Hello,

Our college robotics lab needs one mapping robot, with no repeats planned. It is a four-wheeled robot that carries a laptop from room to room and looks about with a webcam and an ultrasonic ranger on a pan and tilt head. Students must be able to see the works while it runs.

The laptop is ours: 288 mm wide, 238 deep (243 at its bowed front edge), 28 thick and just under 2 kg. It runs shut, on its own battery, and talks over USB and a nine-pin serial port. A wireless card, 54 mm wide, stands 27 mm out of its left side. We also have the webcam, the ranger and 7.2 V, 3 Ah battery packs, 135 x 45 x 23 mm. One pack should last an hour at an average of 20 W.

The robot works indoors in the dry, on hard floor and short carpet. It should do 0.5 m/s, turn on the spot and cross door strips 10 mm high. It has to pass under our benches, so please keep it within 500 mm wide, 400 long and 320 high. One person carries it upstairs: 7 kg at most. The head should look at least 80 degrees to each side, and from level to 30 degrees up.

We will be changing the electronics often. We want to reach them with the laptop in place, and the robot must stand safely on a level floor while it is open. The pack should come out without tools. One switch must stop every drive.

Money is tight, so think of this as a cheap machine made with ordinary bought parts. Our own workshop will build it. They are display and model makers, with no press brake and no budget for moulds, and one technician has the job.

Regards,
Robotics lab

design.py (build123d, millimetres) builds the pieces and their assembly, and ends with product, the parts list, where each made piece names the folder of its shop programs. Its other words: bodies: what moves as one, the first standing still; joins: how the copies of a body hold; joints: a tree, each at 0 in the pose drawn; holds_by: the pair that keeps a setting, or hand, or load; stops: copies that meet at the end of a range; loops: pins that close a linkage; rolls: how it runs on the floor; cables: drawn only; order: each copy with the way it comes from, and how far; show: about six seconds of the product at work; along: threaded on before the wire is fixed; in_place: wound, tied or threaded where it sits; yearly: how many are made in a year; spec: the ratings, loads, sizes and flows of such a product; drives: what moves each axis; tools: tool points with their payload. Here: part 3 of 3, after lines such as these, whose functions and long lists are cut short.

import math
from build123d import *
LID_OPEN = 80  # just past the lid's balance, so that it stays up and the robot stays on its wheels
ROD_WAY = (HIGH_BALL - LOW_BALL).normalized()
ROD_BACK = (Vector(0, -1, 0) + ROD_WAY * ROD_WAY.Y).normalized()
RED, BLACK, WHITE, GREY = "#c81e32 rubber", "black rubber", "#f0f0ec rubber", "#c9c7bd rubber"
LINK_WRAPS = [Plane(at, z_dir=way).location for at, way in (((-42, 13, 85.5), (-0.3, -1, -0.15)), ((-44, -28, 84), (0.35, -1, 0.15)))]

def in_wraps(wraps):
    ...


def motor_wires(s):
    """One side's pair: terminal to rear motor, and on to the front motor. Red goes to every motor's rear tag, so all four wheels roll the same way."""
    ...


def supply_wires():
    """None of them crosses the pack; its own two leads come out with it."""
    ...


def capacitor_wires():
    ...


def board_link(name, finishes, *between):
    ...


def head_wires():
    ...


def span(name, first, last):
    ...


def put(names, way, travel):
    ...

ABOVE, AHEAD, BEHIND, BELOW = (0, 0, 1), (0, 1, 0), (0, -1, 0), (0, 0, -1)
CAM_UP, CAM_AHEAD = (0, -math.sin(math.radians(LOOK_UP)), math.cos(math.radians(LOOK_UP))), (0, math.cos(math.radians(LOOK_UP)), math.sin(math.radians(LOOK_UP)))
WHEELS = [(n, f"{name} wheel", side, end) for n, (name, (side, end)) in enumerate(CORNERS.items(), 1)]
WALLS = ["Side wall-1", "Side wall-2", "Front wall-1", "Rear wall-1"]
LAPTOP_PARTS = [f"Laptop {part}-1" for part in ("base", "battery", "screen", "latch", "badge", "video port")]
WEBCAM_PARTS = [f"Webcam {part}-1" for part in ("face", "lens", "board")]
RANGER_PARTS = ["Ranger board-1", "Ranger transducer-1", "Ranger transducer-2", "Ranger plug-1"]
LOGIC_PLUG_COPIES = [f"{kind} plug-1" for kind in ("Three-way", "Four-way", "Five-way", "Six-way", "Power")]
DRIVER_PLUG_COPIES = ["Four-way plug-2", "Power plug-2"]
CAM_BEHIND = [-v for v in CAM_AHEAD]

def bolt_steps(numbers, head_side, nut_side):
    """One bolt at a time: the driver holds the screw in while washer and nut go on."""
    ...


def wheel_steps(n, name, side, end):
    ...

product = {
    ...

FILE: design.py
    # Rails
    #   7.2 V, NiMH pack, 15 A with all motors and servos stalled: pack, 15 A plug, 10 A slow fuse against shorts, toggle with one 20 A pole
    #     (the stop: it cuts all drives), 17.5 A terminal J1 of the driver board; 1.5 mm2 wire
    #   5 V servo, 3 A, step-down converter U4 on the driver board; 5 V logic, 0.1 A from the 0.5 A regulator U3: both by the power link to the logic board
    #   5 V USB, from the laptop, which has its own battery
    # Loads and inputs
    #   left motors in parallel, 2.2 A rated, 6.6 A stalled: bridge Q1 to Q4, resettable fuse F1 (holds 2.6 A, trips from 5 A), J2 poles 1 and 2, red and black 0.75 mm2 pair
    #   right motors likewise: bridge Q5 to Q8, F2, J2 poles 3 and 4; the PIC sets both bridges by the four-way link
    #   bulk capacitor: two wires to the pads J5 of the driver board
    #   pan and tilt servos, 1 A stalled each: logic board J3, three-wire leads spliced to their own; their potentiometers are inside them
    #   ranger, 30 mA: logic board J5, four wires; laptop: logic board J6 (RS-232), three wires; webcam: USB cable
    "cables": [*supply_wires(), *capacitor_wires(), *motor_wires(-1), *motor_wires(1),
               *board_link("link", (RED, WHITE, RED, WHITE), (-35, 23, 86.5), *in_wraps(LINK_WRAPS), (-33, -45, 86.5)),
               *board_link("power", (RED, BLACK, RED), (30.5, -1, 81), (31, -22, 83), (29, -45, 81)), *head_wires()],
    "order": [
        {"put": ["Floor-1"]},
        put(WALLS[:2], ABOVE, 60), put(WALLS[2:], ABOVE, 60), put(["Carrier strip-1"], ABOVE, 60), put(["Battery rest-1"], ABOVE, 60),
        *[put([f"Hinge fixed leaf-{n}", f"Hinge moving leaf-{n}"], AHEAD, 20) for n in (1, 2)],
        *bolt_steps(range(1, 5), AHEAD, BEHIND), put(["Tie base-1"], BEHIND, 15),
        *[step for wheel in WHEELS for step in wheel_steps(*wheel)],
        {"put": ["Switch case-1", "Switch bush-1", "Switch lever-1"], "path": [[0, 30, 0], [0, 0, 50]]},
        put(["Switch washer-1"], BEHIND, 30), put(["Switch nut-1"], BEHIND, 30),
        put(span("Board spacer", 1, 8), ABOVE, 50), put(["Bulk capacitor-1"], ABOVE, 50),
        {"group": "logic", "steps": [{"put": ["Logic board-1"]}, put(LOGIC_PLUG_COPIES, ABOVE, 10)]},
        {"group": "driver", "steps": [{"put": ["Driver board-1"]}, put(DRIVER_PLUG_COPIES, ABOVE, 10)]},
        put(["@logic"], ABOVE, 50), put(["@driver"], ABOVE, 50), put(span("Board screw", 1, 8), ABOVE, 50),
        put(["Fuse holder-1", "Fuse clip-1", "Fuse clip-2"], ABOVE, 50), put(["Fixing screw-1"], ABOVE, 50), put(["Fuse-1", "Fuse cap-1", "Fuse cap-2"], ABOVE, 40),
        put(["Battery tape-1"], ABOVE, 60), put(["Battery-1"], ABOVE, 60), put(["Battery plug-1"], ABOVE, 40),
        put(["Lid-1"], ABOVE, 50), *bolt_steps(range(5, 9), BELOW, ABOVE),
        put(["Latch patch-1"], BEHIND, 15), put(["Latch strap-1"], ABOVE, 50),
        put(span("Laptop pad", 1, 3), ABOVE, 40),
        {"group": "laptop", "steps": [{"put": LAPTOP_PARTS}, put(["Wireless card-1", "USB plug-1"], (-1, 0, 0), 95), put(["Serial plug-1"], AHEAD, 20)]},
        put(["@laptop"], ABOVE, 50), put(span("Servo pad", 1, 2), ABOVE, 20),
        put(["Servo-1", "Servo output-1"], ABOVE, 20), put(span("Servo grommet", 1, 2), AHEAD, 10), put(span("Servo grommet", 3, 4), BEHIND, 10),
        put(span("Servo eyelet", 1, 4), ABOVE, 12), put(["Disc horn-1"], ABOVE, 15), put(["Horn screw-1"], ABOVE, 15),
        put(["Servo-2", "Servo output-2"], ABOVE, 20),
        {"group": "camera", "steps": [{"put": ["Webcam shell-1"]}, put(["Crown insert-1"], CAM_UP, 15), put(["Tail insert-1"], BEHIND, 15), put(span("Foot insert", 1, 2), BELOW, 15),
                                      put(WEBCAM_PARTS, CAM_AHEAD, 25), put(span("Case screw", 1, 2), CAM_BEHIND, 35),
                                      put(["Hinge fixed leaf-3", "Hinge moving leaf-3"], BELOW, 15), put(span("Foot screw, nylon patch", 1, 2), BELOW, 20)]},
        put(["@camera"], ABOVE, 25),
        put(["Bracket spacer-1"], CAM_UP, 15), put(["Ranger bracket-1"], CAM_UP, 15), put(["Fixing screw-2"], CAM_UP, 45),
        {"group": "ranger", "steps": [{"put": RANGER_PARTS}, *[put([f"Ranger {piece}-{n}"], way, 20) for n in (1, 2) for piece, way in (("screw", CAM_AHEAD), ("spacer", CAM_BEHIND))]]},
        put(["@ranger"], CAM_AHEAD, 30), put(span("Ranger nut", 1, 2), CAM_BEHIND, 15),
        {"group": "arm", "steps": [{"put": ["Arm horn-1"]}, put(["Ball stud-1"], BEHIND, 15), put(["Stud nut, thread lock-1"], AHEAD, 15)]},
        put(["@arm"], BEHIND, 20), put(["Horn screw-2"], BEHIND, 20), put(["Ball stud-2"], BEHIND, 15),
        {"group": "link", "steps": [{"put": ["Push rod-1"]}, put(["Ball socket-1"], -ROD_WAY, 15), put(["Ball socket-2"], ROD_WAY, 15)]},
        put(["@link"], ROD_BACK, 20),
        {"put": span("Splice sleeve", 1, 2), "in_place": "threaded"}, {"put": span("Tape wrap", 1, 6), "in_place": "wound"}, {"put": span("Cable tie", 1, 4), "in_place": "tied"},
    ],
    "show": [
        {"move": {"roll": 250}, "seconds": 1.3},
        {"move": {"pan": 70, "tilt": 60}, "seconds": 0.9},
        {"move": {"pan": -70, "tilt": -30}, "seconds": 1.3},
        {"move": {"pan": 0, "tilt": 0, "roll": 0}, "seconds": 1.3},
        {"move": {"lid": LID_OPEN}, "seconds": 1.1},
        {"move": {"lid": 0}, "seconds": 0.8},
    ],
    "spec": {"grams": 6000,
             "size": [440, 300, 287],
             "volts": 7.2, "watts": 20, "run_hours": 1},
}
